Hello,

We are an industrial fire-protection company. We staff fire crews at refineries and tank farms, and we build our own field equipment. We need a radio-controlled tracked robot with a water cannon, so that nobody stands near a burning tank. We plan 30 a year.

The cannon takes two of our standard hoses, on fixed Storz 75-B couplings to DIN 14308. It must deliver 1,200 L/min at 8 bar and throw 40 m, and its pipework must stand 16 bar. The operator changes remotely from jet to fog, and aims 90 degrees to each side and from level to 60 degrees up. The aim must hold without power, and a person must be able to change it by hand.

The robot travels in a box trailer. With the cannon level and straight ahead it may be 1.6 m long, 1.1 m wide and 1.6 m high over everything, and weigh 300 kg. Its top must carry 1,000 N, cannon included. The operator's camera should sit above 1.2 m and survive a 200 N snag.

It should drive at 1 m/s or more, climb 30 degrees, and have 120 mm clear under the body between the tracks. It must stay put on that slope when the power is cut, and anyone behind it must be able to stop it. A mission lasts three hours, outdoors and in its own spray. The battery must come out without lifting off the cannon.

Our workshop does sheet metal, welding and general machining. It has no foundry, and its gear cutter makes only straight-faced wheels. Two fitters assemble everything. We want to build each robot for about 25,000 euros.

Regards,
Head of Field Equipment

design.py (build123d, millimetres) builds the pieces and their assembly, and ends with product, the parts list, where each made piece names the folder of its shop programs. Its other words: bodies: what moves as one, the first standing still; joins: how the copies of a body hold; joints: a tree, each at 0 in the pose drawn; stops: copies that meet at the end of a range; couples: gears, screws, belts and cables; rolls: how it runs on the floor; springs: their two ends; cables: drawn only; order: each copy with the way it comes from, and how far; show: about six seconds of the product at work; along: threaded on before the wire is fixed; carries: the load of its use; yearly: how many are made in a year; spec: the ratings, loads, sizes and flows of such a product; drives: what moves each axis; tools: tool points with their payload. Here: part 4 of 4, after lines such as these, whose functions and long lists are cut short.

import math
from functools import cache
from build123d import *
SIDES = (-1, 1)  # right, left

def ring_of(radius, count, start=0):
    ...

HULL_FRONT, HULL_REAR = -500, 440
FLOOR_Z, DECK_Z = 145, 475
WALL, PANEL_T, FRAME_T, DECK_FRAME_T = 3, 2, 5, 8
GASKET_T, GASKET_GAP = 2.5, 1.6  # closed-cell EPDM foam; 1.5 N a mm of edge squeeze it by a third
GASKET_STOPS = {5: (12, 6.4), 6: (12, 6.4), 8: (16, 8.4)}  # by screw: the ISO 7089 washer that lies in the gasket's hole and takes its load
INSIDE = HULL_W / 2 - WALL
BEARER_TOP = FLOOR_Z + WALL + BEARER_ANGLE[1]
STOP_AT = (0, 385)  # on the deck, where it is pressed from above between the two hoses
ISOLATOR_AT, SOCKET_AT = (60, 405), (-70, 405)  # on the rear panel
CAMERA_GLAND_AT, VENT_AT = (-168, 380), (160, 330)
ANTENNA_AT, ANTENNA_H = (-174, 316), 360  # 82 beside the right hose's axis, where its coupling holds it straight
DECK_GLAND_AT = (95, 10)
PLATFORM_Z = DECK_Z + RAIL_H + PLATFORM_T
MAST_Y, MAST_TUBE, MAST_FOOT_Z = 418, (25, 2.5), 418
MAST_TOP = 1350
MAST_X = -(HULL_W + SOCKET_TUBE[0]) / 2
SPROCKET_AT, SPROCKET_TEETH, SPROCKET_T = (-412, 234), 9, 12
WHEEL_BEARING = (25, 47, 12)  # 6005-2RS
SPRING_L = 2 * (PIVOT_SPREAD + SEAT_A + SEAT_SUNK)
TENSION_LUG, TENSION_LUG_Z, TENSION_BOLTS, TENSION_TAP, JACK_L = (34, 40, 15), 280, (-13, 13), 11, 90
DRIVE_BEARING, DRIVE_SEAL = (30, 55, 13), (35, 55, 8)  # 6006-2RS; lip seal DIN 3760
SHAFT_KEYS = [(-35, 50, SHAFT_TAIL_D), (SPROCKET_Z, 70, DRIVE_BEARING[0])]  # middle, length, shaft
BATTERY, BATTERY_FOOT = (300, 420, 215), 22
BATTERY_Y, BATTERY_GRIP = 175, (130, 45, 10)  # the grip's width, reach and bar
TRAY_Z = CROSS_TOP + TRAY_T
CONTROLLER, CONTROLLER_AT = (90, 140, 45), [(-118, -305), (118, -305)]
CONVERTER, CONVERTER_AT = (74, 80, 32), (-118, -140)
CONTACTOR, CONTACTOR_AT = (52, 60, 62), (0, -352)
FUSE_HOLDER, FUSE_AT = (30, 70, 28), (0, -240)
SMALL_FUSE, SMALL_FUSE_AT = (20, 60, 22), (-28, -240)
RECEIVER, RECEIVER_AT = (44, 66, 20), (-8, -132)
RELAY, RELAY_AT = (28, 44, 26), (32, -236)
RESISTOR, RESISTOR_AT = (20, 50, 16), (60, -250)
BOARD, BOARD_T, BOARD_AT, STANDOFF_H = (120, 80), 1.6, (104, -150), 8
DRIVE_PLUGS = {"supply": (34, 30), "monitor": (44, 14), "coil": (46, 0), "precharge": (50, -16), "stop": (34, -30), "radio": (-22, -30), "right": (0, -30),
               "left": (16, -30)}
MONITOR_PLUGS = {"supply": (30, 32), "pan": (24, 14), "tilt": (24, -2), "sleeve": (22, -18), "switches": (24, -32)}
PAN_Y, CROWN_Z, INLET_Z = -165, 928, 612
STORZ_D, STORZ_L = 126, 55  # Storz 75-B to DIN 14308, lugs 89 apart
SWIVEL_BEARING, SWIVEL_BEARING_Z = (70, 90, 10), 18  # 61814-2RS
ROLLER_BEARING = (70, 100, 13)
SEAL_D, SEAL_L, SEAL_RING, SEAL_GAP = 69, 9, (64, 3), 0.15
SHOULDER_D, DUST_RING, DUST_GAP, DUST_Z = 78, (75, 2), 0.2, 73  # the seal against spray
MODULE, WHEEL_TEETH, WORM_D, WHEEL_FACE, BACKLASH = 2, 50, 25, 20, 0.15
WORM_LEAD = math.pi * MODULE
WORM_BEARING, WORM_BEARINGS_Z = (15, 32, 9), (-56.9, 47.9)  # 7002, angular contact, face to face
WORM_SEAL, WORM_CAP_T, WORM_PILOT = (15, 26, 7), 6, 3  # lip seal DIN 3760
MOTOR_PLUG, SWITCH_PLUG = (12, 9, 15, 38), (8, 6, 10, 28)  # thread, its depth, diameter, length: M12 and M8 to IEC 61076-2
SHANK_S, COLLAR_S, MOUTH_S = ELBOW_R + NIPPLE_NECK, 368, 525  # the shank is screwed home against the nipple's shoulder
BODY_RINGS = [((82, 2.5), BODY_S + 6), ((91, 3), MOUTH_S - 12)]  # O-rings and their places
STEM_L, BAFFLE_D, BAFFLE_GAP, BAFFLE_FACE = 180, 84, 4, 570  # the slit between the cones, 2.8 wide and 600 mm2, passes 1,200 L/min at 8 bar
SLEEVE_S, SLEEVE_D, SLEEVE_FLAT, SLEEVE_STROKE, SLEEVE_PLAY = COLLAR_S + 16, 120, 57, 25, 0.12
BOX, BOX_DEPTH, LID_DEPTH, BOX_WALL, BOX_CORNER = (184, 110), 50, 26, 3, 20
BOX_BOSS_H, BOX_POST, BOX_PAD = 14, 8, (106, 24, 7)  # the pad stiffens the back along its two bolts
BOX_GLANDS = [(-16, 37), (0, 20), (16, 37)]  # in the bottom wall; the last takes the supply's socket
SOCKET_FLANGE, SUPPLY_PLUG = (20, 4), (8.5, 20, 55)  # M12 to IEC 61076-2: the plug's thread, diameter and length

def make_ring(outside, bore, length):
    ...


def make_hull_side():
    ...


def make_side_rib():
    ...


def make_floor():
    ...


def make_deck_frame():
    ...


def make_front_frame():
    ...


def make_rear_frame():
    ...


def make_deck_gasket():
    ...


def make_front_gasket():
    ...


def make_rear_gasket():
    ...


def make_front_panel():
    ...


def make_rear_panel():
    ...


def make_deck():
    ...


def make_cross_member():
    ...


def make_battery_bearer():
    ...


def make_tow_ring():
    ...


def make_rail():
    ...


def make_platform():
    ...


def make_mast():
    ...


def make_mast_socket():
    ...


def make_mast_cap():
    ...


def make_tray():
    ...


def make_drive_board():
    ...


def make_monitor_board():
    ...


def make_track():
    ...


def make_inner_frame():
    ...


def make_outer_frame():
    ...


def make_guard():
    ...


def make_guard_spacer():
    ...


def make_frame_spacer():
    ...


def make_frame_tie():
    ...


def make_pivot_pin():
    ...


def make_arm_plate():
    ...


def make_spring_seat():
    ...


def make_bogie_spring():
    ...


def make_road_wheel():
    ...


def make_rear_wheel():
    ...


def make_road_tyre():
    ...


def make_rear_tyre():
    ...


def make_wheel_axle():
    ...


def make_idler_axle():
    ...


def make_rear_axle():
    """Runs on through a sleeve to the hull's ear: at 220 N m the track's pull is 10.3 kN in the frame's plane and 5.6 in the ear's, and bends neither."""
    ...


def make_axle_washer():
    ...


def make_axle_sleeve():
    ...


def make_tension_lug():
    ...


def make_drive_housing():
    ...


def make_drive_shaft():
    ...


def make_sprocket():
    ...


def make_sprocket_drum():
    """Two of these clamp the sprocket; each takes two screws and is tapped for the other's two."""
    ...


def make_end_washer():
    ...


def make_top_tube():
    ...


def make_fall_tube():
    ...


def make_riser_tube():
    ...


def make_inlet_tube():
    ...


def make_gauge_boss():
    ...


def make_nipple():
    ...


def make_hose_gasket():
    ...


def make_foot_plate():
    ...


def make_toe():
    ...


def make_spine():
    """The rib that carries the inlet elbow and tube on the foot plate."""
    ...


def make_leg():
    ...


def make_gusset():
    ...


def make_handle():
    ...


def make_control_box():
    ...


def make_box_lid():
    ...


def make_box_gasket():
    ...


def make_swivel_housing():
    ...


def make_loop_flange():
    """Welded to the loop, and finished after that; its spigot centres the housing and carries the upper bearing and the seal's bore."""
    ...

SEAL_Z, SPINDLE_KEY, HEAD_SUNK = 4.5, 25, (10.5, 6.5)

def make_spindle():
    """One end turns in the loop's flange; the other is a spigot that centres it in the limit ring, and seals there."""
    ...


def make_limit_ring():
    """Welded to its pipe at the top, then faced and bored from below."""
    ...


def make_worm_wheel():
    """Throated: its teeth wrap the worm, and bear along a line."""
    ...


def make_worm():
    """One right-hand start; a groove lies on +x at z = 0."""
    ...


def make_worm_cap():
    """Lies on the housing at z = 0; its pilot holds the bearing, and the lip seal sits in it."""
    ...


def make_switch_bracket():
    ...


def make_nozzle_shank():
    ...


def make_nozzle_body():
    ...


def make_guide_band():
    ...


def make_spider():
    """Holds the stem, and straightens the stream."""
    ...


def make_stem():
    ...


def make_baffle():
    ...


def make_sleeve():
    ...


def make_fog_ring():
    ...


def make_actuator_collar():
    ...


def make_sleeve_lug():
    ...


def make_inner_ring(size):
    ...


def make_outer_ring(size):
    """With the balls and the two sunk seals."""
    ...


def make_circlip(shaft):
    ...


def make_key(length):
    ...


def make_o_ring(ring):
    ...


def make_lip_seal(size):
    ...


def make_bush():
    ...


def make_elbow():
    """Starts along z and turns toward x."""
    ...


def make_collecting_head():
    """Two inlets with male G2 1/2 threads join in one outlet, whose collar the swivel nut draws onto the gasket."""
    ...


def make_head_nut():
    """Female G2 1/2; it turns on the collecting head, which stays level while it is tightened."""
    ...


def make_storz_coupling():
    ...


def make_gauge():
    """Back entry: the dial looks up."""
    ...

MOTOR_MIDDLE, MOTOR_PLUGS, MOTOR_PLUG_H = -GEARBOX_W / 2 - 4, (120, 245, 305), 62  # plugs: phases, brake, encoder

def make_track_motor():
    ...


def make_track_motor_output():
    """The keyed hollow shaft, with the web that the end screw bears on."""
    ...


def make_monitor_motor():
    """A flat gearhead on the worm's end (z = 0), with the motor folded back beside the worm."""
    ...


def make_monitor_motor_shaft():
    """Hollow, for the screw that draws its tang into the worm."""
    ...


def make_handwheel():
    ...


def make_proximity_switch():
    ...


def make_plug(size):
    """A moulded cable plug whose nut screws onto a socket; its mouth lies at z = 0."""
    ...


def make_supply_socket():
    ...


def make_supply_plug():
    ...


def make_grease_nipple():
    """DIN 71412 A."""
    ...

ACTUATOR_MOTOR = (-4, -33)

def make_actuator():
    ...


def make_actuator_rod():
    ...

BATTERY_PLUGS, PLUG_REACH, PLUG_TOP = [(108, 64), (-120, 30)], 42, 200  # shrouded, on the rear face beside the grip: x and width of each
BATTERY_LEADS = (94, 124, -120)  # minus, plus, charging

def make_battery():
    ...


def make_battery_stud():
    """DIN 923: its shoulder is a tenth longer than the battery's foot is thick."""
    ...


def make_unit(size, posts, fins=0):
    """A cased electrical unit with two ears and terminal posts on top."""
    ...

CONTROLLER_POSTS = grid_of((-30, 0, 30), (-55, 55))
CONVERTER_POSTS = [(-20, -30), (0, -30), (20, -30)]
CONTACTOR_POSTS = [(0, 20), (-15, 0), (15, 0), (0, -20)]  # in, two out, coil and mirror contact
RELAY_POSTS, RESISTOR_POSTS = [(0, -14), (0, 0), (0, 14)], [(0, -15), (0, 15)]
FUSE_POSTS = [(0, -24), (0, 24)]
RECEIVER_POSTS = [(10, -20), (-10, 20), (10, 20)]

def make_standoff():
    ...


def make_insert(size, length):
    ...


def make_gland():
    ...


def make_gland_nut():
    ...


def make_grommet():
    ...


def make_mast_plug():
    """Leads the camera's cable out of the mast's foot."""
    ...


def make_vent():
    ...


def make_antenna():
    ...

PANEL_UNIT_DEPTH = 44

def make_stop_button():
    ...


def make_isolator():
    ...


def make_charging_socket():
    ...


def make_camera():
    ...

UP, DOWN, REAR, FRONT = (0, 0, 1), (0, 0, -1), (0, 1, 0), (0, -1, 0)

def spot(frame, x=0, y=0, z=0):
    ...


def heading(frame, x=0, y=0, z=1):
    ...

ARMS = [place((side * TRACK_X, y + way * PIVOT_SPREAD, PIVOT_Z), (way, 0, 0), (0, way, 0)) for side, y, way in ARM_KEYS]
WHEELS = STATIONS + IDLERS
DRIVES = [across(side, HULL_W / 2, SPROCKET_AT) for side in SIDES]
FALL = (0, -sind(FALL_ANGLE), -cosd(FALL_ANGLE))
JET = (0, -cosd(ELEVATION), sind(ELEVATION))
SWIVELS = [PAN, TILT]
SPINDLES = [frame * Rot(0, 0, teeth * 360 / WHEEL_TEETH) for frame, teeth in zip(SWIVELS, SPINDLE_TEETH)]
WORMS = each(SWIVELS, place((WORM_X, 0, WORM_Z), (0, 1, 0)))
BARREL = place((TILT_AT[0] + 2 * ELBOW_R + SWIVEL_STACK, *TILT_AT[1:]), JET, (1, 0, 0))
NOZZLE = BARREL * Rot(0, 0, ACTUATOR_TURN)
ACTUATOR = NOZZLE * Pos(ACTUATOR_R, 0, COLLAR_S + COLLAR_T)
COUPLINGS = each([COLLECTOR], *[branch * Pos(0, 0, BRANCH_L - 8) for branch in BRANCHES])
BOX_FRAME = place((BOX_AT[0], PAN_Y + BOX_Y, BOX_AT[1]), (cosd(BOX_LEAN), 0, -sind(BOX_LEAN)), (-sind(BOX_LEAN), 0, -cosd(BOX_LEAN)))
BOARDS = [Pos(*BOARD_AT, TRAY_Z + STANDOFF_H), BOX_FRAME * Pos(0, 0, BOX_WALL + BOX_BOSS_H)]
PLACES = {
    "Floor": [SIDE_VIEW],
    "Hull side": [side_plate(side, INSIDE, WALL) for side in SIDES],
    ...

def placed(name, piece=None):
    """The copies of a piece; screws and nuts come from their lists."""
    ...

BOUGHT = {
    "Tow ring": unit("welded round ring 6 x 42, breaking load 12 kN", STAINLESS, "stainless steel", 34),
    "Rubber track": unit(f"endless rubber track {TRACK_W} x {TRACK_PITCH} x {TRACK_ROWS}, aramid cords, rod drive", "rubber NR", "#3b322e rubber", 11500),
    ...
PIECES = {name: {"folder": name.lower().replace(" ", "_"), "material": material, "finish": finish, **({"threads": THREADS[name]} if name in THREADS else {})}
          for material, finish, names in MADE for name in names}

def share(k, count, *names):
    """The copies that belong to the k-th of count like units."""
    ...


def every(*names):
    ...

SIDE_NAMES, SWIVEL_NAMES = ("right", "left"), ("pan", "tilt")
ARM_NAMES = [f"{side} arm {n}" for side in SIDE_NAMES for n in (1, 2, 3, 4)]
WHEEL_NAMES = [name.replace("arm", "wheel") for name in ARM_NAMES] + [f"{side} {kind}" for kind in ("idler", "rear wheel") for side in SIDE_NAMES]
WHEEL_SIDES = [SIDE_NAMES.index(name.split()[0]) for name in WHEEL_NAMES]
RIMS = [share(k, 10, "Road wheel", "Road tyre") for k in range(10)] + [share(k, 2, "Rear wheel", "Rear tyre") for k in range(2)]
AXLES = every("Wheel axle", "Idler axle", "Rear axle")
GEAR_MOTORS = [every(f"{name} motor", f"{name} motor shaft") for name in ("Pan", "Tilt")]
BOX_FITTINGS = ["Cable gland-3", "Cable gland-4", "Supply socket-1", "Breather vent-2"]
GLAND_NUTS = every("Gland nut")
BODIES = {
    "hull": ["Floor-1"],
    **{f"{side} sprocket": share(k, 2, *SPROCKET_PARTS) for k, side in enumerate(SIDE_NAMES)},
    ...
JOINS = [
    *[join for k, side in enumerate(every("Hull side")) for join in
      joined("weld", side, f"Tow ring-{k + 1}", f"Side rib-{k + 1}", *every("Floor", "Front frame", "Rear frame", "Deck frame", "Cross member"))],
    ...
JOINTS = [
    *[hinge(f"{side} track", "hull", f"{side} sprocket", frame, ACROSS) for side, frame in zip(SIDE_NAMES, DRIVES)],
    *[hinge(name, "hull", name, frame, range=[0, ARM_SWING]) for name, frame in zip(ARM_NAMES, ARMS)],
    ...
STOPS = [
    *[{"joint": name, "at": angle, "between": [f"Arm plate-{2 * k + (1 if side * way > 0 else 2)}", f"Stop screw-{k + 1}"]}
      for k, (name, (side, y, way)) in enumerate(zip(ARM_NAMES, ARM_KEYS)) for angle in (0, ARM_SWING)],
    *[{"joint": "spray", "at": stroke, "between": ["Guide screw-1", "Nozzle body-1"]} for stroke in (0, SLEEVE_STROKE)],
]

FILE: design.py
COUPLES = [
    *[{"follows": name, "drive": f"{SIDE_NAMES[side]} track", "between": [rim[1], f"Sprocket-{side + 1}"], "belt": f"Rubber track-{side + 1}"}
      for name, side, rim in zip(WHEEL_NAMES, WHEEL_SIDES, RIMS)],
    *[{"follows": f"{name} worm", "drive": name, "ratio": way * WHEEL_TEETH, "between": share(k, 2, "Worm", "Worm wheel")} for k,
      (name, way) in enumerate(zip(SWIVEL_NAMES, SIDES))],
]
SPRINGS = [{"copy": f"Bogie spring-{k + 1}", "from": [ARM_NAMES[2 * k], spot(frame)], "to": [ARM_NAMES[2 * k + 1], spot(frame, z=SPRING_L)]}
           for k, frame in enumerate(PLACES["Bogie spring"])]


# ---- Order of assembly ----
def frame_of(copy):
    name, number = copy.rsplit("-", 1)
    return PLACES[name][int(number) - 1]


def put(copies, way=UP, travel=60, **more):
    return {"put": [copies] if isinstance(copies, str) else copies, "from": list(way), "travel": travel, **more}


def axial(copies, travel=60, way=1):
    """Steps that bring copies in along their own z; those that come the same way share a step."""
    steps = {}
    for copy in copies:
        steps.setdefault(tuple(heading(frame_of(copy), z=way)), []).append(copy)
    return [put(some, line, travel) for line, some in steps.items()]


def fit(*names, travel=60, way=1, k=0, of=1):
    return [step for name in names for step in axial(share(k, of, name), travel, way)]


def group(name, first, *steps):
    return {"group": name, "steps": [{"put": [first]}, *steps]}


def bearing(kind, number, way, travel=60):
    rings = [f"{kind} bearing {ring}-{number}" for ring in ("outer", "inner")]
    return put(rings, heading(frame_of(rings[0]), z=way), travel)


def wheel_steps(k):
    rim, inner, outer = RIMS[k]
    out, back = heading(WHEELS[k]), heading(WHEELS[k], z=-1)
    return group(WHEEL_NAMES[k], rim, put(inner, back), put(outer, out), bearing("Wheel", 2 * k + 1, -1), bearing("Wheel", 2 * k + 2, 1),
                 put(AXLES[k], back, 200), put(f"Wheel circlip-{k + 1}", out))


def arm_steps(k):
    one, other = share(k, 8, "Arm plate")
    return group(ARM_NAMES[k], f"Spring seat-{k + 1}", put(one, heading(ARMS[k], z=-1)), put(other, heading(ARMS[k])), *fit("Arm bush", k=k, of=8),
                 wheel_steps(k), put("@" + WHEEL_NAMES[k], DOWN, 150), *fit("Axle screw, thread lock", k=k, of=8))


def track_steps(k):
    side, out, back = SIDE_NAMES[k], heading(DRIVES[k]), heading(DRIVES[k], z=-1)
    mine, (inner, outer) = {"k": k, "of": 2}, share(k, 2, "Sprocket drum")
    steps = [
        group(f"{side} drive", f"Drive housing-{k + 1}", bearing("Drive", 2 * k + 1, -1), bearing("Drive", 2 * k + 2, 1), put(f"Drive shaft-{k + 1}", out, 220),
              put(f"Drive circlip-{k + 1}", back, 100), put(f"Drive seal-{k + 1}", out, 140), *fit("Gearbox key", "Sprocket key", **mine)),
        put(f"@{side} drive", out, 120),
        {"put": share(k, 2, "Track motor", "Track motor output"), "path": [[90 * back[0], 0, 0], [0, 440, 0], [0, 0, 12], [0, 500, 0]]},
        {"put": [f"Tail screw, thread lock-{k + 1}"], "path": [[100 * back[0], 0, 0], [0, 0, 300]]},
        *fit("Drive bolt", "Frame spacer", **mine), {"put": share(k, 2, "Hull spacer screw"), "path": [[80 * back[0], 0, 0], [0, 0, 20], [0, 540, 0]]},
        group(f"{side} frame", f"Inner frame-{k + 1}", put(f"Tension lug-{k + 1}", back), *fit("Tension lug screw", "Tension nut", **mine),
              *fit("Stop screw", "Stop nut", "Pivot pin", "Inner pin screw, thread lock", "Frame tie", "Inner tie screw", **mine),
              wheel_steps(8 + k), put("@" + WHEEL_NAMES[8 + k], out, 80), put(f"Axle washer-{k + 1}", back), put(f"Axle nut-{k + 1}", back),
              wheel_steps(10 + k), put("@" + WHEEL_NAMES[10 + k], out, 130), put(f"Axle sleeve-{k + 1}", back, 110),
              *fit("Tension screw", travel=JACK_L + 10, **mine)),
        put(f"@{side} frame", out, 220), *fit("Nose screw", "Frame spacer screw", **mine), put(f"Axle nut-{k + 3}", back),
        group(f"{side} sprocket", f"Sprocket-{k + 1}", put(inner, back), put(outer, out), *fit("Drum screw", travel=110, **mine)),
        put(f"@{side} sprocket", out, 140), *fit("End washer", "End screw, thread lock", **mine),
    ]
    # A U-shaped keeper, dropped over both seats in the vice, holds a bogie's spring at its fitted length until the arms are on their pins.
    for bogie in (2 * k, 2 * k + 1):
        front, rear = arm_steps(2 * bogie), arm_steps(2 * bogie + 1)
        steps += [{"group": f"bogie {bogie + 1}", "steps": [*front["steps"], put(f"Bogie spring-{bogie + 1}", REAR), rear, put("@" + rear["group"], REAR)]},
                  put(f"@bogie {bogie + 1}", out, 200)]
    # The endless track is levered over sprocket and rear wheel with the idler out, which then goes in at the foot of its slot
    return steps + [put(f"Outer frame-{k + 1}", out), *fit("Outer pin screw, thread lock", "Outer tie screw", **mine),
                    {"put": [f"Rubber track-{k + 1}"], "in_place": "wound"}, *fit("Guard spacer", **mine), put(f"Track guard-{k + 1}", out),
                    *fit("Guard screw", **mine)]


def swivel_steps(k):
    """Builds a swivel on its welded limit ring, up to the open end that takes the loop."""
    mine, free, worm = {"k": k, "of": 2}, heading(SWIVELS[k], z=-1), WORMS[k]
    return [
        *fit("Limit bolt", travel=25, **mine), *fit("Limit nut", travel=15, **mine),
        group(f"spindle {k + 1}", f"Spindle-{k + 1}", put(f"Spigot O-ring-{k + 1}", heading(SWIVELS[k])), put(f"Dust O-ring-{k + 1}", free, 90)),
        put(f"@spindle {k + 1}", free), *fit("Spindle screw", travel=100, **mine), put(f"Swivel housing-{k + 1}", free, 100), bearing("Roller", k + 1, -1, 100),
        {"put": [f"Spindle key-{k + 1}"], "path": [heading(SPINDLES[k], 5, 0, 0), heading(SWIVELS[k], z=-80)]},
        put(f"Worm wheel-{k + 1}", free, 80), bearing("Swivel", k + 1, -1), put(f"Spindle circlip-{k + 1}", free), put(f"Spindle O-ring-{k + 1}", free),
        put(f"Worm-{k + 1}", heading(worm), 180, lead=WORM_LEAD, at=spot(worm)), bearing("Worm", 2 * k + 1, -1), bearing("Worm", 2 * k + 2, 1),
        group(f"cap {k + 1}", f"Worm cap-{k + 1}", put(f"Worm seal-{k + 1}", heading(worm))), put(f"@cap {k + 1}", heading(worm, z=-1), 46),
        *fit("Worm cap screw", "Handwheel", "Handwheel set screw", "Grease nipple", travel=35, **mine),
        put(GEAR_MOTORS[k], heading(worm), 150), *fit("Monitor motor screw", "Worm screw, thread lock", **mine),
        group(f"switches {k + 1}", f"Switch bracket-{k + 1}", *fit("Proximity switch", way=-1, **mine), *fit("Switch nut", "Switch lock nut", **mine)),
        put(f"@switches {k + 1}", heading(SWIVELS[k], -1, 0, 0)), *fit("Bracket screw", travel=40, **mine),
    ]


def flange_steps(k):
    """The flange's bolts come in under the elbow, from the front and from the rear."""
    middle = SWIVELS[k].position.Y
    return [{"put": [bolt for bolt in share(k, 2, "Flange bolt") if way * (frame_of(bolt).position.Y - middle - 1) > 0],
             "path": [heading(SWIVELS[k], z=-18), [0, 90 * way, 0]]} for way in SIDES]


RIGHT, LEFT = (-1, 0, 0), (1, 0, 0)
JET_BACK = heading(NOZZLE, z=-1)
HULL_STEPS = [
    {"put": ["Floor-1"]}, put("Hull side-1", RIGHT), put("Hull side-2", LEFT), put(every("Battery bearer", "Side rib"), UP, 340),
    put(every("Cross member"), UP, 180),
    put("Front frame-1", FRONT), put("Rear frame-1", REAR), put("Deck frame-1"), *fit("Tow ring"), put("Mast socket-1", RIGHT),
]
MAST_STEPS = [
    group("mast", "Mast-1", put("Mast cap-1"), put("Mast plug-1", DOWN), put("Camera-1"), *fit("Camera screw, thread lock", travel=20)), put("@mast", UP, 120),
    *fit("Mast bolt"), {"put": every("Mast nut"), "path": [[14, 0, 0], [0, 60, 0]]},
]
ELECTRIC_STEPS = [
    *fit("Battery stud, thread lock", travel=340), put("Battery-1", REAR, 500), *fit("Battery screw", travel=340),
    group("tray", "Electronics tray-1", *fit("Motor controller", "Converter", "Contactor", "Main fuse", "Converter fuse", "Radio receiver", "Precharge relay",
                                             "Precharge resistor", "Unit screw", "Standoff", "Drive board"), *fit("Board screw", of=2)),
    {"put": ["@tray"], "path": [[0, 0, 3], [0, -480, 0]]}, *fit("Tray screw, thread lock", travel=150),
    put("Front gasket-1", FRONT), put("Rear gasket-1", REAR), put("Deck gasket-1"), *fit("Gasket washer", "Rail bolt washer"),
    put("Front panel-1", FRONT), *fit("Front panel screw, thread lock"),
    group("rear panel", "Rear panel-1", *fit("Battery isolator", "Charging socket"), *axial(every("Panel nut")[1:]),
          *axial(["Cable gland-2", "Breather vent-1"]), *axial(GLAND_NUTS[2:4])),
    put("@rear panel", REAR), *fit("Rear panel screw, thread lock"),
    group("deck", "Deck-1", put(["Antenna-1", "Cable gland-1", "Emergency stop button-1"]), *axial([*GLAND_NUTS[:2], "Panel nut-1"])), put("@deck"),
    *fit("Deck screw, thread lock"), put(every("Rail")),
    # The rails' screws are dropped in from the side, and driven with a straight key through the upper flange.
    *[{"put": share(k, 2, name), "path": [[0, 0, 20], [side * 50, 0, 0]]} for name in ("Rail bolt", "Rail screw") for k, side in enumerate(SIDES)],
]
NOZZLE_STEPS = group(
    "nozzle", "Nozzle body-1", group("stem", "Spider-1", put("Stem-1", JET), *fit("Stem screw")), put("@stem", JET_BACK, 220), put("Sleeve O-ring-1", JET),
    put("Shank O-ring-1", JET_BACK), {"put": every("Guide band"), "in_place": "opened"},
    put("Nozzle sleeve-1", JET, 160), *fit("Guide screw"), put("Sleeve lug-1", heading(NOZZLE, 1, 0, 0)), *fit("Lug screw"), put("Actuator collar-1", JET_BACK),
    put("Nozzle shank-1", JET_BACK), put(["Sleeve actuator-1", "Actuator rod-1"], heading(NOZZLE, 1, 0, 0)), *fit("Actuator screw", "Rod screw", travel=30),
    put("Fog ring-1", JET), put("Baffle-1", JET), *fit("Baffle screw"))
BARREL_STEPS = group("barrel", "Elbow-5", put("Limit ring-2", RIGHT), put("Nipple-2", JET), *swivel_steps(1), put("Hose gasket-2", JET), NOZZLE_STEPS,
                     put("@nozzle", JET))
BOX_STEPS = [
    group("box", "Control box-1", *fit("Board insert", "Lid insert"), *axial(BOX_FITTINGS),
          {"put": GLAND_NUTS[4:7], "path": [heading(BOX_FRAME, -15, 0, 0), heading(BOX_FRAME, z=60)]}, *axial(GLAND_NUTS[7:])),
    put("@box", heading(BOX_FRAME)), *fit("Box seal washer", "Box bolt", "Monitor board"), *fit("Board screw", k=1, of=2),
    *fit("Box gasket", "Box lid", "Lid screw"),
]
TURRET_STEPS = group(
    "turret", "Top tube-1", put("Gauge boss-1"), put("Elbow-2", LEFT), put("Elbow-3", RIGHT), put("Fall tube-1", FALL), put("Elbow-4", FALL),
    put("Loop flange-1", DOWN),
    put("Loop flange-2", LEFT), put("Gusset-1", LEFT), put("Pressure gauge-1"), BARREL_STEPS, {"put": ["@barrel"], "path": [[30, 0, 0], [0, -200, -200]]},
    *flange_steps(1))
MONITOR_STEPS = group(
    "monitor", "Foot plate-1", put(every("Toe"), DOWN), put("Spine-1"), put("Elbow-1", (0, 1, 1)), put("Inlet tube-1"), put("Nipple-1", REAR),
    put("Riser tube-1"), put("Limit ring-1"),
    put(every("Leg"), DOWN), put("Platform-1", DOWN), *fit("Foot bolt", travel=48), *fit("Foot nut"), put("Grommet-1"),
    put("Hose gasket-1", REAR), put(["Collecting head-1", "Head nut-1"], REAR), *fit("Storz coupling"), *swivel_steps(0),
    TURRET_STEPS, {"put": ["@turret"], "path": [[0, 0, 29], [0, -400, 0]]}, *flange_steps(0),
    put("Carry handle-1", REAR), *fit("Handle screw", travel=30), *BOX_STEPS, *fit("Motor plug", "Switch plug", travel=12))
ORDER = [*HULL_STEPS, *track_steps(0), *track_steps(1), *ELECTRIC_STEPS, *MAST_STEPS, MONITOR_STEPS, put("@monitor"), *fit("Platform bolt"),
         *[{"put": share(k, 2, "Platform nut"), "path": [[0, 0, -14], [side * 50, 0, 0]]} for k, side in enumerate(SIDES)], *fit("Supply plug", travel=12)]


# ---- Cables ----
def cable(d, *runs, colour="black"):
    """A cable from runs (body, corners); each corner is rounded to a little over three diameters."""
    corners = [(body, Vector(point)) for body, points in runs for point in points]
    ways = [(b - a).normalized() for (_, a), (_, b) in zip(corners, corners[1:])]
    stations = [(*corners[0], ways[0])]
    for (body, point), before, after in zip(corners[1:], ways, ways[1:]):
        back = 3.4 * d * math.tan(math.radians(before.get_angle(after)) / 2)
        stations += [(body, point - before * back, before), (body, point + after * back, after)][back < 0.5:]
    stations.append((*corners[-1], ways[-1]))
    return {"d": d, "finish": f"{colour} rubber", "through": [[body, [round(v, 1) for v in point], [round(v, 3) for v in way]] for body, point,
            way in stations]}


def post(size, at, where):
    return at[0] + where[0], at[1] + where[1], TRAY_Z + size[2] + 6


def lifted(point, z):
    return point[0], point[1], z


def bridge(d, start, end, z, *between, colour="black"):
    """From one upright terminal to another, along the level z under the deck."""
    return cable(d, ("hull", [start, lifted(start, z), *[lifted(point, z) for point in between], lifted(end, z), end]), colour=colour)


def to_panel(d, start, z, between, at, offset=0, colour="black"):
    """From an upright terminal to the back of a unit on the rear panel."""
    x, y = at[0] + offset, HULL_REAR - PANEL_UNIT_DEPTH
    return cable(d, ("hull", [start, lifted(start, z), *[lifted(point, z) for point in between], (x, y - 110, z), (x, y - 30, at[1]), (x, y, at[1])]),
                 colour=colour)


def drive_plug(name):
    return spot(BOARDS[0], *DRIVE_PLUGS[name], BOARD_T)


MINUS, PLUS, CHARGE = [(x, BATTERY_Y + (BATTERY[1] + PLUG_REACH) / 2, BEARER_TOP + PLUG_TOP) for x in BATTERY_LEADS]
FUSE_OUT, FUSE_IN = [post(FUSE_HOLDER, FUSE_AT, where) for where in FUSE_POSTS]
SMALL_FUSE_IN, SMALL_FUSE_OUT = [post(SMALL_FUSE, SMALL_FUSE_AT, where) for where in FUSE_POSTS]
MAINS_IN, *MAINS_OUT, COIL = [post(CONTACTOR, CONTACTOR_AT, where) for where in CONTACTOR_POSTS]
CONVERTER_MINUS, CONVERTER_PLUS, CONVERTER_OUT = [post(CONVERTER, CONVERTER_AT, where) for where in CONVERTER_POSTS]
RELAY_IN, RELAY_COIL, RELAY_OUT = [post(RELAY, RELAY_AT, where) for where in RELAY_POSTS]
RESISTOR_OUT, RESISTOR_IN = [post(RESISTOR, RESISTOR_AT, where) for where in RESISTOR_POSTS]
RADIO_DATA, RADIO_AERIAL, RADIO_VIDEO = [post(RECEIVER, RECEIVER_AT, where) for where in RECEIVER_POSTS]


def motor_cables(k):
    """Supply and bus of one controller; phases, brake and encoder of its motor."""
    side, (x, y) = SIDES[k], CONTROLLER_AT[k]
    minus, bus, plus, encoder, phases, brake = [post(CONTROLLER, (x, y), (side * a, b)) for a, b in CONTROLLER_POSTS]
    leads = [bridge(8, MAINS_OUT[k], plus, 456, colour="red"), bridge(8, (MINUS[0] + 4 * side, *MINUS[1:]), minus, 426 + 10 * k, (MINUS[0] + 4 * side, 250), (side * 45, -200),
            (side * 45, -300)),
             bridge(4, drive_plug(SIDE_NAMES[k]), bus, 412 + 5 * k, colour="grey")]
    for d, end, plug, z, colour in ((9, phases, MOTOR_PLUGS[0], 446, "orange"), (5, brake, MOTOR_PLUGS[1], 416, "black"),
                                    (5, encoder, MOTOR_PLUGS[2], 428, "grey")):
        start = (side * (INSIDE + MOTOR_MIDDLE), SPROCKET_AT[0] + plug, SPROCKET_AT[1] + MOTOR_PLUG_H)
        wall = (side * (INSIDE - 14), start[1])
        leads.append(cable(d, ("hull", [start, lifted(start, start[2] + 2 * d), lifted(wall, TRAY_Z + 2), lifted(wall, z), lifted(end, z), end]),
                           colour=colour))
    return leads


def from_box(plug, gland, a, b, out=52):
    """From a plug of the monitor's board out through a gland; a and b place the cable in the gland's seal."""
    (x, y), (gland_y, gland_z), top = MONITOR_PLUGS[plug], BOX_GLANDS[gland], BOX_WALL + BOX_BOSS_H + BOARD_T
    inside = [(x, y + a, top), (x, y + a, top + 26), (x + 26, (y + gland_y) / 2 + a, top + 26), (BOX[0] / 2 - 18, gland_y + a, gland_z + b),
              (BOX[0] / 2 + out, gland_y + a, gland_z + b)]
    return [spot(BOX_FRAME, *point) for point in inside]

def monitor_cables():
    (px, py, pz), (tx, ty, tz), socket = [spot(frame, z=MOTOR_PLUG[3]) for frame in PLACES["Motor plug"]]
    switch_ends = [spot(frame, z=SWITCH_PLUG[3]) for frame in PLACES["Switch plug"]]
    leads = [cable(4.5, ("turret", from_box("pan", 1, 2.4, 0) + [(125, PAN_Y - 4, 760), (140, PAN_Y + 50, pz - 10), (115, py + 48, pz), (px - 20, py + 48, pz),
                                                                (px - 20, py, pz), (px, py, pz)])),
             cable(4.5, ("turret", from_box("tilt", 1, -2.4, 0) + [(110, PAN_Y - 50, 785), (70, PAN_Y - 101, 850), (-40, PAN_Y - 97, 868),
                                                                  (tx + 30, ty - 20, tz + 36), (tx + 4, ty + 22, tz + 34), (tx, ty + 22, tz), (tx, ty, tz)]))]
    for n, ((x, y, z), (a, b)) in enumerate(zip(switch_ends, ring_of(3.2, 5))):
        start = from_box("switches", 0, a, b)
        x0, y0, z0 = start[-1]
        start += [(x0 - 8, y0 - 32, z0 - 4 * n)]
        if n < 2:
            rest = [(x + 32, y - 6, z + 20 + 4 * n), (x, y, z + 18), (x, y, z)]
        else:
            step = 4 * (n - 2)
            rest = [(30, PAN_Y - 92 - step, 862), (-45, PAN_Y - 84 - step, 860 + step), (-84, PAN_Y - 52 + step, 868), (-142 - step, PAN_Y - 44, 856),
                    (-142 - step, PAN_Y - 50, 700), (x - 25 - step, PAN_Y - 78, 654), (x - 25 - step, y, z), (x, y, z)]
        leads.append(cable(3, ("turret", start + rest), colour="black" if n < 2 else "#8a6248"))
    start = from_box("sleeve", 0, *ring_of(3.2, 5)[4])
    hang = [spot(NOZZLE, 12, 66, 150), spot(NOZZLE, 58, 30, 240), spot(NOZZLE, 66, 10, 280), spot(NOZZLE, 118, 6, 280), spot(NOZZLE, 142, -18, 282),
            spot(NOZZLE, 126, -40, 300), spot(ACTUATOR, *ACTUATOR_MOTOR, -60), socket]
    leads.append(cable(3, ("turret", start + [(118, PAN_Y - 36, 760), (122, PAN_Y - 56, 715)]), ("barrel", [spot(BARREL, 88, -4, 30)] + hang)))
    return leads


def supply_cables():
    """24 V and the bus, up through deck and platform, with a free loop for the pan, to the plug on the box; and from its socket to the board."""
    plug, (x, y) = drive_plug("monitor"), DECK_GLAND_AT
    hull = [plug, lifted(plug, 420), (x, y, 420), (x, y, PLATFORM_Z + 70), (x + 60, y + 50, 720)]
    end = [spot(PLACES["Supply plug"][0], z=SUPPLY_PLUG[2] + free) for free in (30, 0)]
    return [cable(7, ("hull", hull), ("turret", [(195, PAN_Y + 60, 690), (110, PAN_Y + 24, 720)] + end)), cable(4, ("turret", from_box("supply", 2, 0, 0, -12)))]


def camera_cable():
    x, y, (gx, gz) = MAST_X, MAST_Y, CAMERA_GLAND_AT
    outside = [(x, y, MAST_TOP + WALL), (x, y, MAST_FOOT_Z + 200), *[(x, y + 6.5, MAST_FOOT_Z + z) for z in (130, 55)], (x, y, MAST_FOOT_Z + 22),
               (x, y, gz - 10), (x, HULL_REAR + 55, gz - 25), (gx, HULL_REAR + 55, gz)]
    return cable(4, ("hull", outside + [(gx, HULL_REAR - 50, gz), (gx, HULL_REAR - 130, 410), (RADIO_VIDEO[0], 0, 410), lifted(RADIO_VIDEO, 410), RADIO_VIDEO]))


# 48 V: battery - main fuse - isolator - contactor - both motor controllers; their minus goes straight to the battery (16 mm2).
#   It carries 86 A at rated torque, and 168 A for seconds at peak, which the 125 A fuse passes; the pack allows 150 A lasting and 300 at peak.
#   Each controller feeds its motor's phases (3 x 6 mm2) and brake, reads its encoder, and takes commands from the drive board over RS-485.
#   Precharge: converter fuse - relay - 22 ohm - the contactor's output. It fills the controllers' capacitors with 2.4 A for a second before the contactor closes.
#   The drive board reads the contactor's mirror contact, and does not arm if it has welded.
# 24 V, 15 A: from the converter, which hangs ahead of the contactor on a fuse of its own, to the drive board; from there to the receiver (which feeds the camera),
#   and through a 16 A relay to the monitor's board. The stop button's two contacts, in series, carry only the 0.3 A of the three coils: that relay's,
#   the precharge relay's and the contactor's. The stop drops all drives, the brakes close, and the operator must arm the robot again.
#   The monitor's board has a bridge for each of pan (5 A), tilt and sleeve (3.7 A), and reads their encoders and the four proximity switches.
# 5 V, 0.5 A: made on each board for its logic. The charging socket goes to the battery's own protected charging port.
# Inside the hull the leads are tied into looms, and their lugs and plugs are not drawn
CABLES = [
    bridge(8, PLUS, FUSE_IN, 426, (PLUS[0], 250), colour="red"),
    to_panel(8, FUSE_OUT, 446, [(14, -180)], ISOLATOR_AT, 5, "red"),
    to_panel(8, MAINS_IN, 456, [(-14, -260)], ISOLATOR_AT, -5, "red"),
    bridge(4, MAINS_IN, SMALL_FUSE_IN, 434, colour="red"),
    bridge(4, SMALL_FUSE_OUT, CONVERTER_PLUS, 402, colour="red"),
    bridge(4, MINUS, CONVERTER_MINUS, 418, (MINUS[0], 250), (-40, 120)),
    bridge(5, CONVERTER_OUT, drive_plug("supply"), 404),
    bridge(4, drive_plug("coil"), COIL, 440, (50, -390)),
    bridge(4, RADIO_DATA, drive_plug("radio"), 392, colour="grey"),
    bridge(3, SMALL_FUSE_OUT, RELAY_IN, 394, colour="red"),
    bridge(3, RELAY_OUT, RESISTOR_IN, 390, colour="red"),
    bridge(3, RESISTOR_OUT, MAINS_OUT[1], 428, colour="red"),
    bridge(4, drive_plug("precharge"), RELAY_COIL, 400),
    bridge(5, drive_plug("stop"), lifted(STOP_AT, DECK_Z - PANEL_UNIT_DEPTH), 410),
    cable(6, ("hull", [CHARGE, lifted(CHARGE, SOCKET_AT[1]), (CHARGE[0], 330, SOCKET_AT[1]), (SOCKET_AT[0], 330, SOCKET_AT[1]),
                       (SOCKET_AT[0], HULL_REAR - PANEL_UNIT_DEPTH, SOCKET_AT[1])])),
    cable(3, ("hull", [RADIO_AERIAL, lifted(RADIO_AERIAL, 400), (-110, 100, 440), lifted(ANTENNA_AT, 440), lifted(ANTENNA_AT, DECK_Z - 14)])),
    camera_cable(), *motor_cables(0), *motor_cables(1), *supply_cables(), *monitor_cables(),
]


if __name__ == "__main__":
    assembly = Compound(children=[
        *placed("Floor", make_floor()),  # Floor
        *placed("Hull side", make_hull_side()),  # Hull side
        *placed("Side rib", make_side_rib()),  # Side rib
        *placed("Front frame", make_front_frame()),  # Front frame
        *placed("Rear frame", make_rear_frame()),  # Rear frame
        *placed("Deck frame", make_deck_frame()),  # Deck frame
        *placed("Cross member", make_cross_member()),  # Cross member
        *placed("Battery bearer", make_battery_bearer()),  # Battery bearer
        *placed("Tow ring", make_tow_ring()),  # Tow ring
        *placed("Front gasket", make_front_gasket()),  # Front gasket
        *placed("Front panel", make_front_panel()),  # Front panel
        *placed("Rear gasket", make_rear_gasket()),  # Rear gasket
        *placed("Rear panel", make_rear_panel()),  # Rear panel
        *placed("Front panel screw, thread lock"),  # Front panel screw, thread lock
        *placed("Rear panel screw, thread lock"),  # Rear panel screw, thread lock
        *placed("Deck gasket", make_deck_gasket()),  # Deck gasket
        *placed("Gasket washer", make_ring(*GASKET_STOPS[6], GASKET_GAP)),  # Gasket washer
        *placed("Rail bolt washer", make_ring(*GASKET_STOPS[8], GASKET_GAP)),  # Rail bolt washer
        *placed("Deck", make_deck()),  # Deck
        *placed("Deck screw, thread lock"),  # Deck screw, thread lock
        *placed("Rail", make_rail()),  # Rail
        *placed("Rail bolt"),  # Rail bolt
        *placed("Rail screw"),  # Rail screw
        *placed("Platform", make_platform()),  # Platform
        *placed("Platform bolt"),  # Platform bolt
        *placed("Platform nut"),  # Platform nut
        *placed("Mast socket", make_mast_socket()),  # Mast socket
        *placed("Mast", make_mast()),  # Mast
        *placed("Mast cap", make_mast_cap()),  # Mast cap
        *placed("Mast plug", make_mast_plug()),  # Mast plug
        *placed("Mast bolt"),  # Mast bolt
        *placed("Mast nut"),  # Mast nut
        *placed("Camera", make_camera()),  # Camera
        *placed("Camera screw, thread lock"),  # Camera screw, thread lock
        *placed("Antenna", make_antenna()),  # Antenna
        *placed("Cable gland", make_gland()),  # Cable gland
        *placed("Grommet", make_grommet()),  # Grommet
        *placed("Breather vent", make_vent()),  # Breather vent
        *placed("Gland nut", make_gland_nut()),  # Gland nut
        *placed("Emergency stop button", make_stop_button()),  # Emergency stop button
        *placed("Battery isolator", make_isolator()),  # Battery isolator
        *placed("Charging socket", make_charging_socket()),  # Charging socket
        *placed("Panel nut", make_ring(29, 22, 6)),  # Panel nut
        *placed("Battery", make_battery()),  # Battery
        *placed("Battery stud, thread lock", make_battery_stud()),  # Battery stud, thread lock
        *placed("Battery screw"),  # Battery screw
        *placed("Electronics tray", make_tray()),  # Electronics tray
        *placed("Tray screw, thread lock"),  # Tray screw, thread lock
        *placed("Motor controller", make_unit(CONTROLLER, CONTROLLER_POSTS, fins=9)),  # Motor controller
        *placed("Converter", make_unit(CONVERTER, CONVERTER_POSTS, fins=7)),  # Converter
        *placed("Contactor", make_unit(CONTACTOR, CONTACTOR_POSTS)),  # Contactor
        *placed("Main fuse", make_unit(FUSE_HOLDER, FUSE_POSTS)),  # Main fuse
        *placed("Converter fuse", make_unit(SMALL_FUSE, FUSE_POSTS)),  # Converter fuse
        *placed("Radio receiver", make_unit(RECEIVER, RECEIVER_POSTS)),  # Radio receiver
        *placed("Precharge relay", make_unit(RELAY, RELAY_POSTS)),  # Precharge relay
        *placed("Precharge resistor", make_unit(RESISTOR, RESISTOR_POSTS)),  # Precharge resistor
        *placed("Unit screw"),  # Unit screw
        *placed("Standoff", make_standoff()),  # Standoff
        *placed("Drive board", make_drive_board()),  # Drive board
        *placed("Monitor board", make_monitor_board()),  # Monitor board
        *placed("Board screw"),  # Board screw
        *placed("Track motor", make_track_motor()),  # Track motor
        *placed("Track motor output", make_track_motor_output()),  # Track motor output
        *placed("Drive housing", make_drive_housing()),  # Drive housing
        *placed("Drive bolt"),  # Drive bolt
        *placed("Drive bearing outer", make_outer_ring(DRIVE_BEARING)),  # Drive bearing outer
        *placed("Drive bearing inner", make_inner_ring(DRIVE_BEARING)),  # Drive bearing inner
        *placed("Drive seal", make_lip_seal(DRIVE_SEAL)),  # Drive seal
        *placed("Drive shaft", make_drive_shaft()),  # Drive shaft
        *placed("Drive circlip", make_circlip(30)),  # Drive circlip
        *placed("Gearbox key", make_key(SHAFT_KEYS[0][1])),  # Gearbox key
        *placed("Sprocket key", make_key(SHAFT_KEYS[1][1])),  # Sprocket key
        *placed("Sprocket", make_sprocket()),  # Sprocket
        *placed("Sprocket drum", make_sprocket_drum()),  # Sprocket drum
        *placed("Drum screw"),  # Drum screw
        *placed("End washer", make_end_washer()),  # End washer
        *placed("End screw, thread lock"),  # End screw, thread lock
        *placed("Tail screw, thread lock"),  # Tail screw, thread lock
        *placed("Frame spacer", make_frame_spacer()),  # Frame spacer
        *placed("Hull spacer screw"),  # Hull spacer screw
        *placed("Frame spacer screw"),  # Frame spacer screw
        *placed("Inner frame", make_inner_frame()),  # Inner frame
        *placed("Nose screw"),  # Nose screw
        *placed("Tension lug", make_tension_lug()),  # Tension lug
        *placed("Tension lug screw"),  # Tension lug screw
        *placed("Tension screw"),  # Tension screw
        *placed("Tension nut"),  # Tension nut
        *placed("Pivot pin", make_pivot_pin()),  # Pivot pin
        *placed("Inner pin screw, thread lock"),  # Inner pin screw, thread lock
        *placed("Outer pin screw, thread lock"),  # Outer pin screw, thread lock
        *placed("Stop screw"),  # Stop screw
        *placed("Stop nut"),  # Stop nut
        *placed("Frame tie", make_frame_tie()),  # Frame tie
        *placed("Inner tie screw"),  # Inner tie screw
        *placed("Outer tie screw"),  # Outer tie screw
        *placed("Arm plate", make_arm_plate()),  # Arm plate
        *placed("Spring seat", make_spring_seat()),  # Spring seat
        *placed("Arm bush", make_bush()),  # Arm bush
        *placed("Bogie spring", make_bogie_spring()),  # Bogie spring
        *placed("Road wheel", make_road_wheel()),  # Road wheel
        *placed("Rear wheel", make_rear_wheel()),  # Rear wheel
        *placed("Road tyre", make_road_tyre()),  # Road tyre
        *placed("Rear tyre", make_rear_tyre()),  # Rear tyre
        *placed("Wheel bearing outer", make_outer_ring(WHEEL_BEARING)),  # Wheel bearing outer
        *placed("Wheel bearing inner", make_inner_ring(WHEEL_BEARING)),  # Wheel bearing inner
        *placed("Wheel circlip", make_circlip(25)),  # Wheel circlip
        *placed("Wheel axle", make_wheel_axle()),  # Wheel axle
        *placed("Axle screw, thread lock"),  # Axle screw, thread lock
        *placed("Idler axle", make_idler_axle()),  # Idler axle
        *placed("Axle washer", make_axle_washer()),  # Axle washer
        *placed("Rear axle", make_rear_axle()),  # Rear axle
        *placed("Axle sleeve", make_axle_sleeve()),  # Axle sleeve
        *placed("Axle nut"),  # Axle nut
        *placed("Outer frame", make_outer_frame()),  # Outer frame
        *placed("Guard spacer", make_guard_spacer()),  # Guard spacer
        *placed("Track guard", make_guard()),  # Track guard
        *placed("Guard screw"),  # Guard screw
        *placed("Rubber track", make_track()),  # Rubber track
        *placed("Foot plate", make_foot_plate()),  # Foot plate
        *placed("Toe", make_toe()),  # Toe
        *placed("Spine", make_spine()),  # Spine
        *placed("Leg", make_leg()),  # Leg
        *placed("Foot bolt"),  # Foot bolt
        *placed("Foot nut"),  # Foot nut
        *placed("Elbow", make_elbow()),  # Elbow
        *placed("Inlet tube", make_inlet_tube()),  # Inlet tube
        *placed("Riser tube", make_riser_tube()),  # Riser tube
        *placed("Top tube", make_top_tube()),  # Top tube
        *placed("Fall tube", make_fall_tube()),  # Fall tube
        *placed("Nipple", make_nipple()),  # Nipple
        *placed("Hose gasket", make_hose_gasket()),  # Hose gasket
        *placed("Collecting head", make_collecting_head()),  # Collecting head
        *placed("Head nut", make_head_nut()),  # Head nut
        *placed("Storz coupling", make_storz_coupling()),  # Storz coupling
        *placed("Gauge boss", make_gauge_boss()),  # Gauge boss
        *placed("Pressure gauge", make_gauge()),  # Pressure gauge
        *placed("Gusset", make_gusset()),  # Gusset
        *placed("Carry handle", make_handle()),  # Carry handle
        *placed("Handle screw"),  # Handle screw
        *placed("Control box", make_control_box()),  # Control box
        *placed("Box seal washer", make_ring(10, 5.7, 1)),  # Box seal washer
        *placed("Box bolt"),  # Box bolt
        *placed("Board insert", make_insert(3, 6)),  # Board insert
        *placed("Lid insert", make_insert(4, 8)),  # Lid insert
        *placed("Box gasket", make_box_gasket()),  # Box gasket
        *placed("Box lid", make_box_lid()),  # Box lid
        *placed("Lid screw"),  # Lid screw
        *placed("Supply socket", make_supply_socket()),  # Supply socket
        *placed("Supply plug", make_supply_plug()),  # Supply plug
        *placed("Loop flange", make_loop_flange()),  # Loop flange
        *placed("Flange bolt"),  # Flange bolt
        *placed("Swivel housing", make_swivel_housing()),  # Swivel housing
        *placed("Spindle", make_spindle()),  # Spindle
        *placed("Spindle screw"),  # Spindle screw
        *placed("Spindle O-ring", make_o_ring(SEAL_RING)),  # Spindle O-ring
        *placed("Spigot O-ring", make_o_ring(SEAL_RING)),  # Spigot O-ring
        *placed("Dust O-ring", make_o_ring(DUST_RING)),  # Dust O-ring
        *placed("Swivel bearing outer", make_outer_ring(SWIVEL_BEARING)),  # Swivel bearing outer
        *placed("Swivel bearing inner", make_inner_ring(SWIVEL_BEARING)),  # Swivel bearing inner
        *placed("Roller bearing outer", make_outer_ring(ROLLER_BEARING)),  # Roller bearing outer
        *placed("Roller bearing inner", make_inner_ring(ROLLER_BEARING)),  # Roller bearing inner
        *placed("Grease nipple", make_grease_nipple()),  # Grease nipple
        *placed("Spindle circlip", make_circlip(70)),  # Spindle circlip
        *placed("Spindle key", make_key(SPINDLE_KEY)),  # Spindle key
        *placed("Worm wheel", make_worm_wheel()),  # Worm wheel
        *placed("Limit ring", make_limit_ring()),  # Limit ring
        *placed("Limit bolt"),  # Limit bolt
        *placed("Limit nut"),  # Limit nut
        *placed("Worm", make_worm()),  # Worm
        *placed("Worm bearing outer", make_outer_ring(WORM_BEARING)),  # Worm bearing outer
        *placed("Worm bearing inner", make_inner_ring(WORM_BEARING)),  # Worm bearing inner
        *placed("Worm cap", make_worm_cap()),  # Worm cap
        *placed("Worm seal", make_lip_seal(WORM_SEAL)),  # Worm seal
        *placed("Worm cap screw"),  # Worm cap screw
        *placed("Handwheel", make_handwheel()),  # Handwheel
        *placed("Handwheel set screw"),  # Handwheel set screw
        *placed("Pan motor", make_monitor_motor()),  # Pan motor
        *placed("Pan motor shaft", make_monitor_motor_shaft()),  # Pan motor shaft
        *placed("Tilt motor", make_monitor_motor()),  # Tilt motor
        *placed("Tilt motor shaft", make_monitor_motor_shaft()),  # Tilt motor shaft
        *placed("Monitor motor screw"),  # Monitor motor screw
        *placed("Worm screw, thread lock"),  # Worm screw, thread lock
        *placed("Switch bracket", make_switch_bracket()),  # Switch bracket
        *placed("Bracket screw"),  # Bracket screw
        *placed("Proximity switch", make_proximity_switch()),  # Proximity switch
        *placed("Switch plug", make_plug(SWITCH_PLUG)),  # Switch plug
        *placed("Motor plug", make_plug(MOTOR_PLUG)),  # Motor plug
        *placed("Switch nut"),  # Switch nut
        *placed("Switch lock nut"),  # Switch lock nut
        *placed("Nozzle shank", make_nozzle_shank()),  # Nozzle shank
        *placed("Nozzle body", make_nozzle_body()),  # Nozzle body
        *placed("Shank O-ring", make_o_ring(BODY_RINGS[0][0])),  # Shank O-ring
        *placed("Sleeve O-ring", make_o_ring(BODY_RINGS[1][0])),  # Sleeve O-ring
        *placed("Guide band", make_guide_band()),  # Guide band
        *placed("Spider", make_spider()),  # Spider
        *placed("Stem", make_stem()),  # Stem
        *placed("Stem screw"),  # Stem screw
        *placed("Baffle", make_baffle()),  # Baffle
        *placed("Baffle screw"),  # Baffle screw
        *placed("Actuator collar", make_actuator_collar()),  # Actuator collar
        *placed("Nozzle sleeve", make_sleeve()),  # Nozzle sleeve
        *placed("Fog ring", make_fog_ring()),  # Fog ring
        *placed("Guide screw"),  # Guide screw
        *placed("Sleeve lug", make_sleeve_lug()),  # Sleeve lug
        *placed("Lug screw"),  # Lug screw
        *placed("Sleeve actuator", make_actuator()),  # Sleeve actuator
        *placed("Actuator rod", make_actuator_rod()),  # Actuator rod
        *placed("Actuator screw"),  # Actuator screw
        *placed("Rod screw"),  # Rod screw
    ])

product = {
    "name": "Tracked firefighting robot with water monitor",
    "yearly": 30,
    "pieces": {**PIECES, **BOUGHT},
    "bodies": BODIES,
    "joins": JOINS,
    "joints": JOINTS,
    "stops": STOPS,
    "couples": COUPLES,
    "springs": SPRINGS,
    "rolls": {"along": list(FRONT), "wheels": [[name, rim[1]] for name, rim in zip(WHEEL_NAMES[-2:], RIMS[-2:])], "driven_by": "right rear wheel"},
    "drives": [
        *[{"joint": f"{side} track", "by": share(k, 2, "Track motor", "Track motor output"), "rated": 110, "peak": 220, "speed": 790, "brake": True} for k,
          side in enumerate(SIDE_NAMES)],
        {"joint": "pan", "by": GEAR_MOTORS[0], "rated": 60, "peak": 68, "speed": 24},
        {"joint": "tilt", "by": GEAR_MOTORS[1], "rated": 85, "peak": 110, "speed": 10},
        {"joint": "spray", "by": ["Sleeve actuator-1", "Actuator rod-1"], "rated": 445, "peak": 445, "speed": 8},
    ],
    "cables": CABLES,
    "order": ORDER,
    "show": [
        {"move": {"right track": 360, "left track": 360}, "seconds": 1.5},
        {"move": {"pan": 50, "tilt": 25}, "seconds": 1.5},
        {"move": {"spray": SLEEVE_STROKE}, "seconds": 0.8},
        {"move": {"pan": -50, "tilt": -25}, "seconds": 2},
        {"move": {"pan": 0, "tilt": 0, "spray": 0}, "seconds": 1.2},
    ],
    "tools": [{"on": "Baffle-1", "at": spot(NOZZLE, z=BAFFLE_FACE - 3), "payload_kg": 3}],  # the water that stands in barrel and nozzle
    "carries": [{"on": ["Platform-1"], "newtons": 1000}, {"on": ["Baffle-1"], "newtons": 800, "way": JET_BACK}],  # deck load; recoil at 1,200 L/min
    "spec": {
        "grams": 242000,
        "volts": 48, "watts": 900, "run_hours": 3, "use": "vehicle, outdoor, wet",  # the watts are the mean of a mission
        "loads": [{"in": "Top tube-1", "bar": 16}, {"joint": "right track", "newton_metres": 220}, {"on": "Mast cap-1", "newtons": 200, "way": list(FRONT)}],
        "flows": [{"of": "water", "bar": 8, "in": spot(coupling, z=STORZ_L - 5), "out": spot(NOZZLE, BAFFLE_D / 2 + 2, 0, MOUTH_S + 2), "bore": 2}
                  for coupling in COUPLINGS],
    },
}
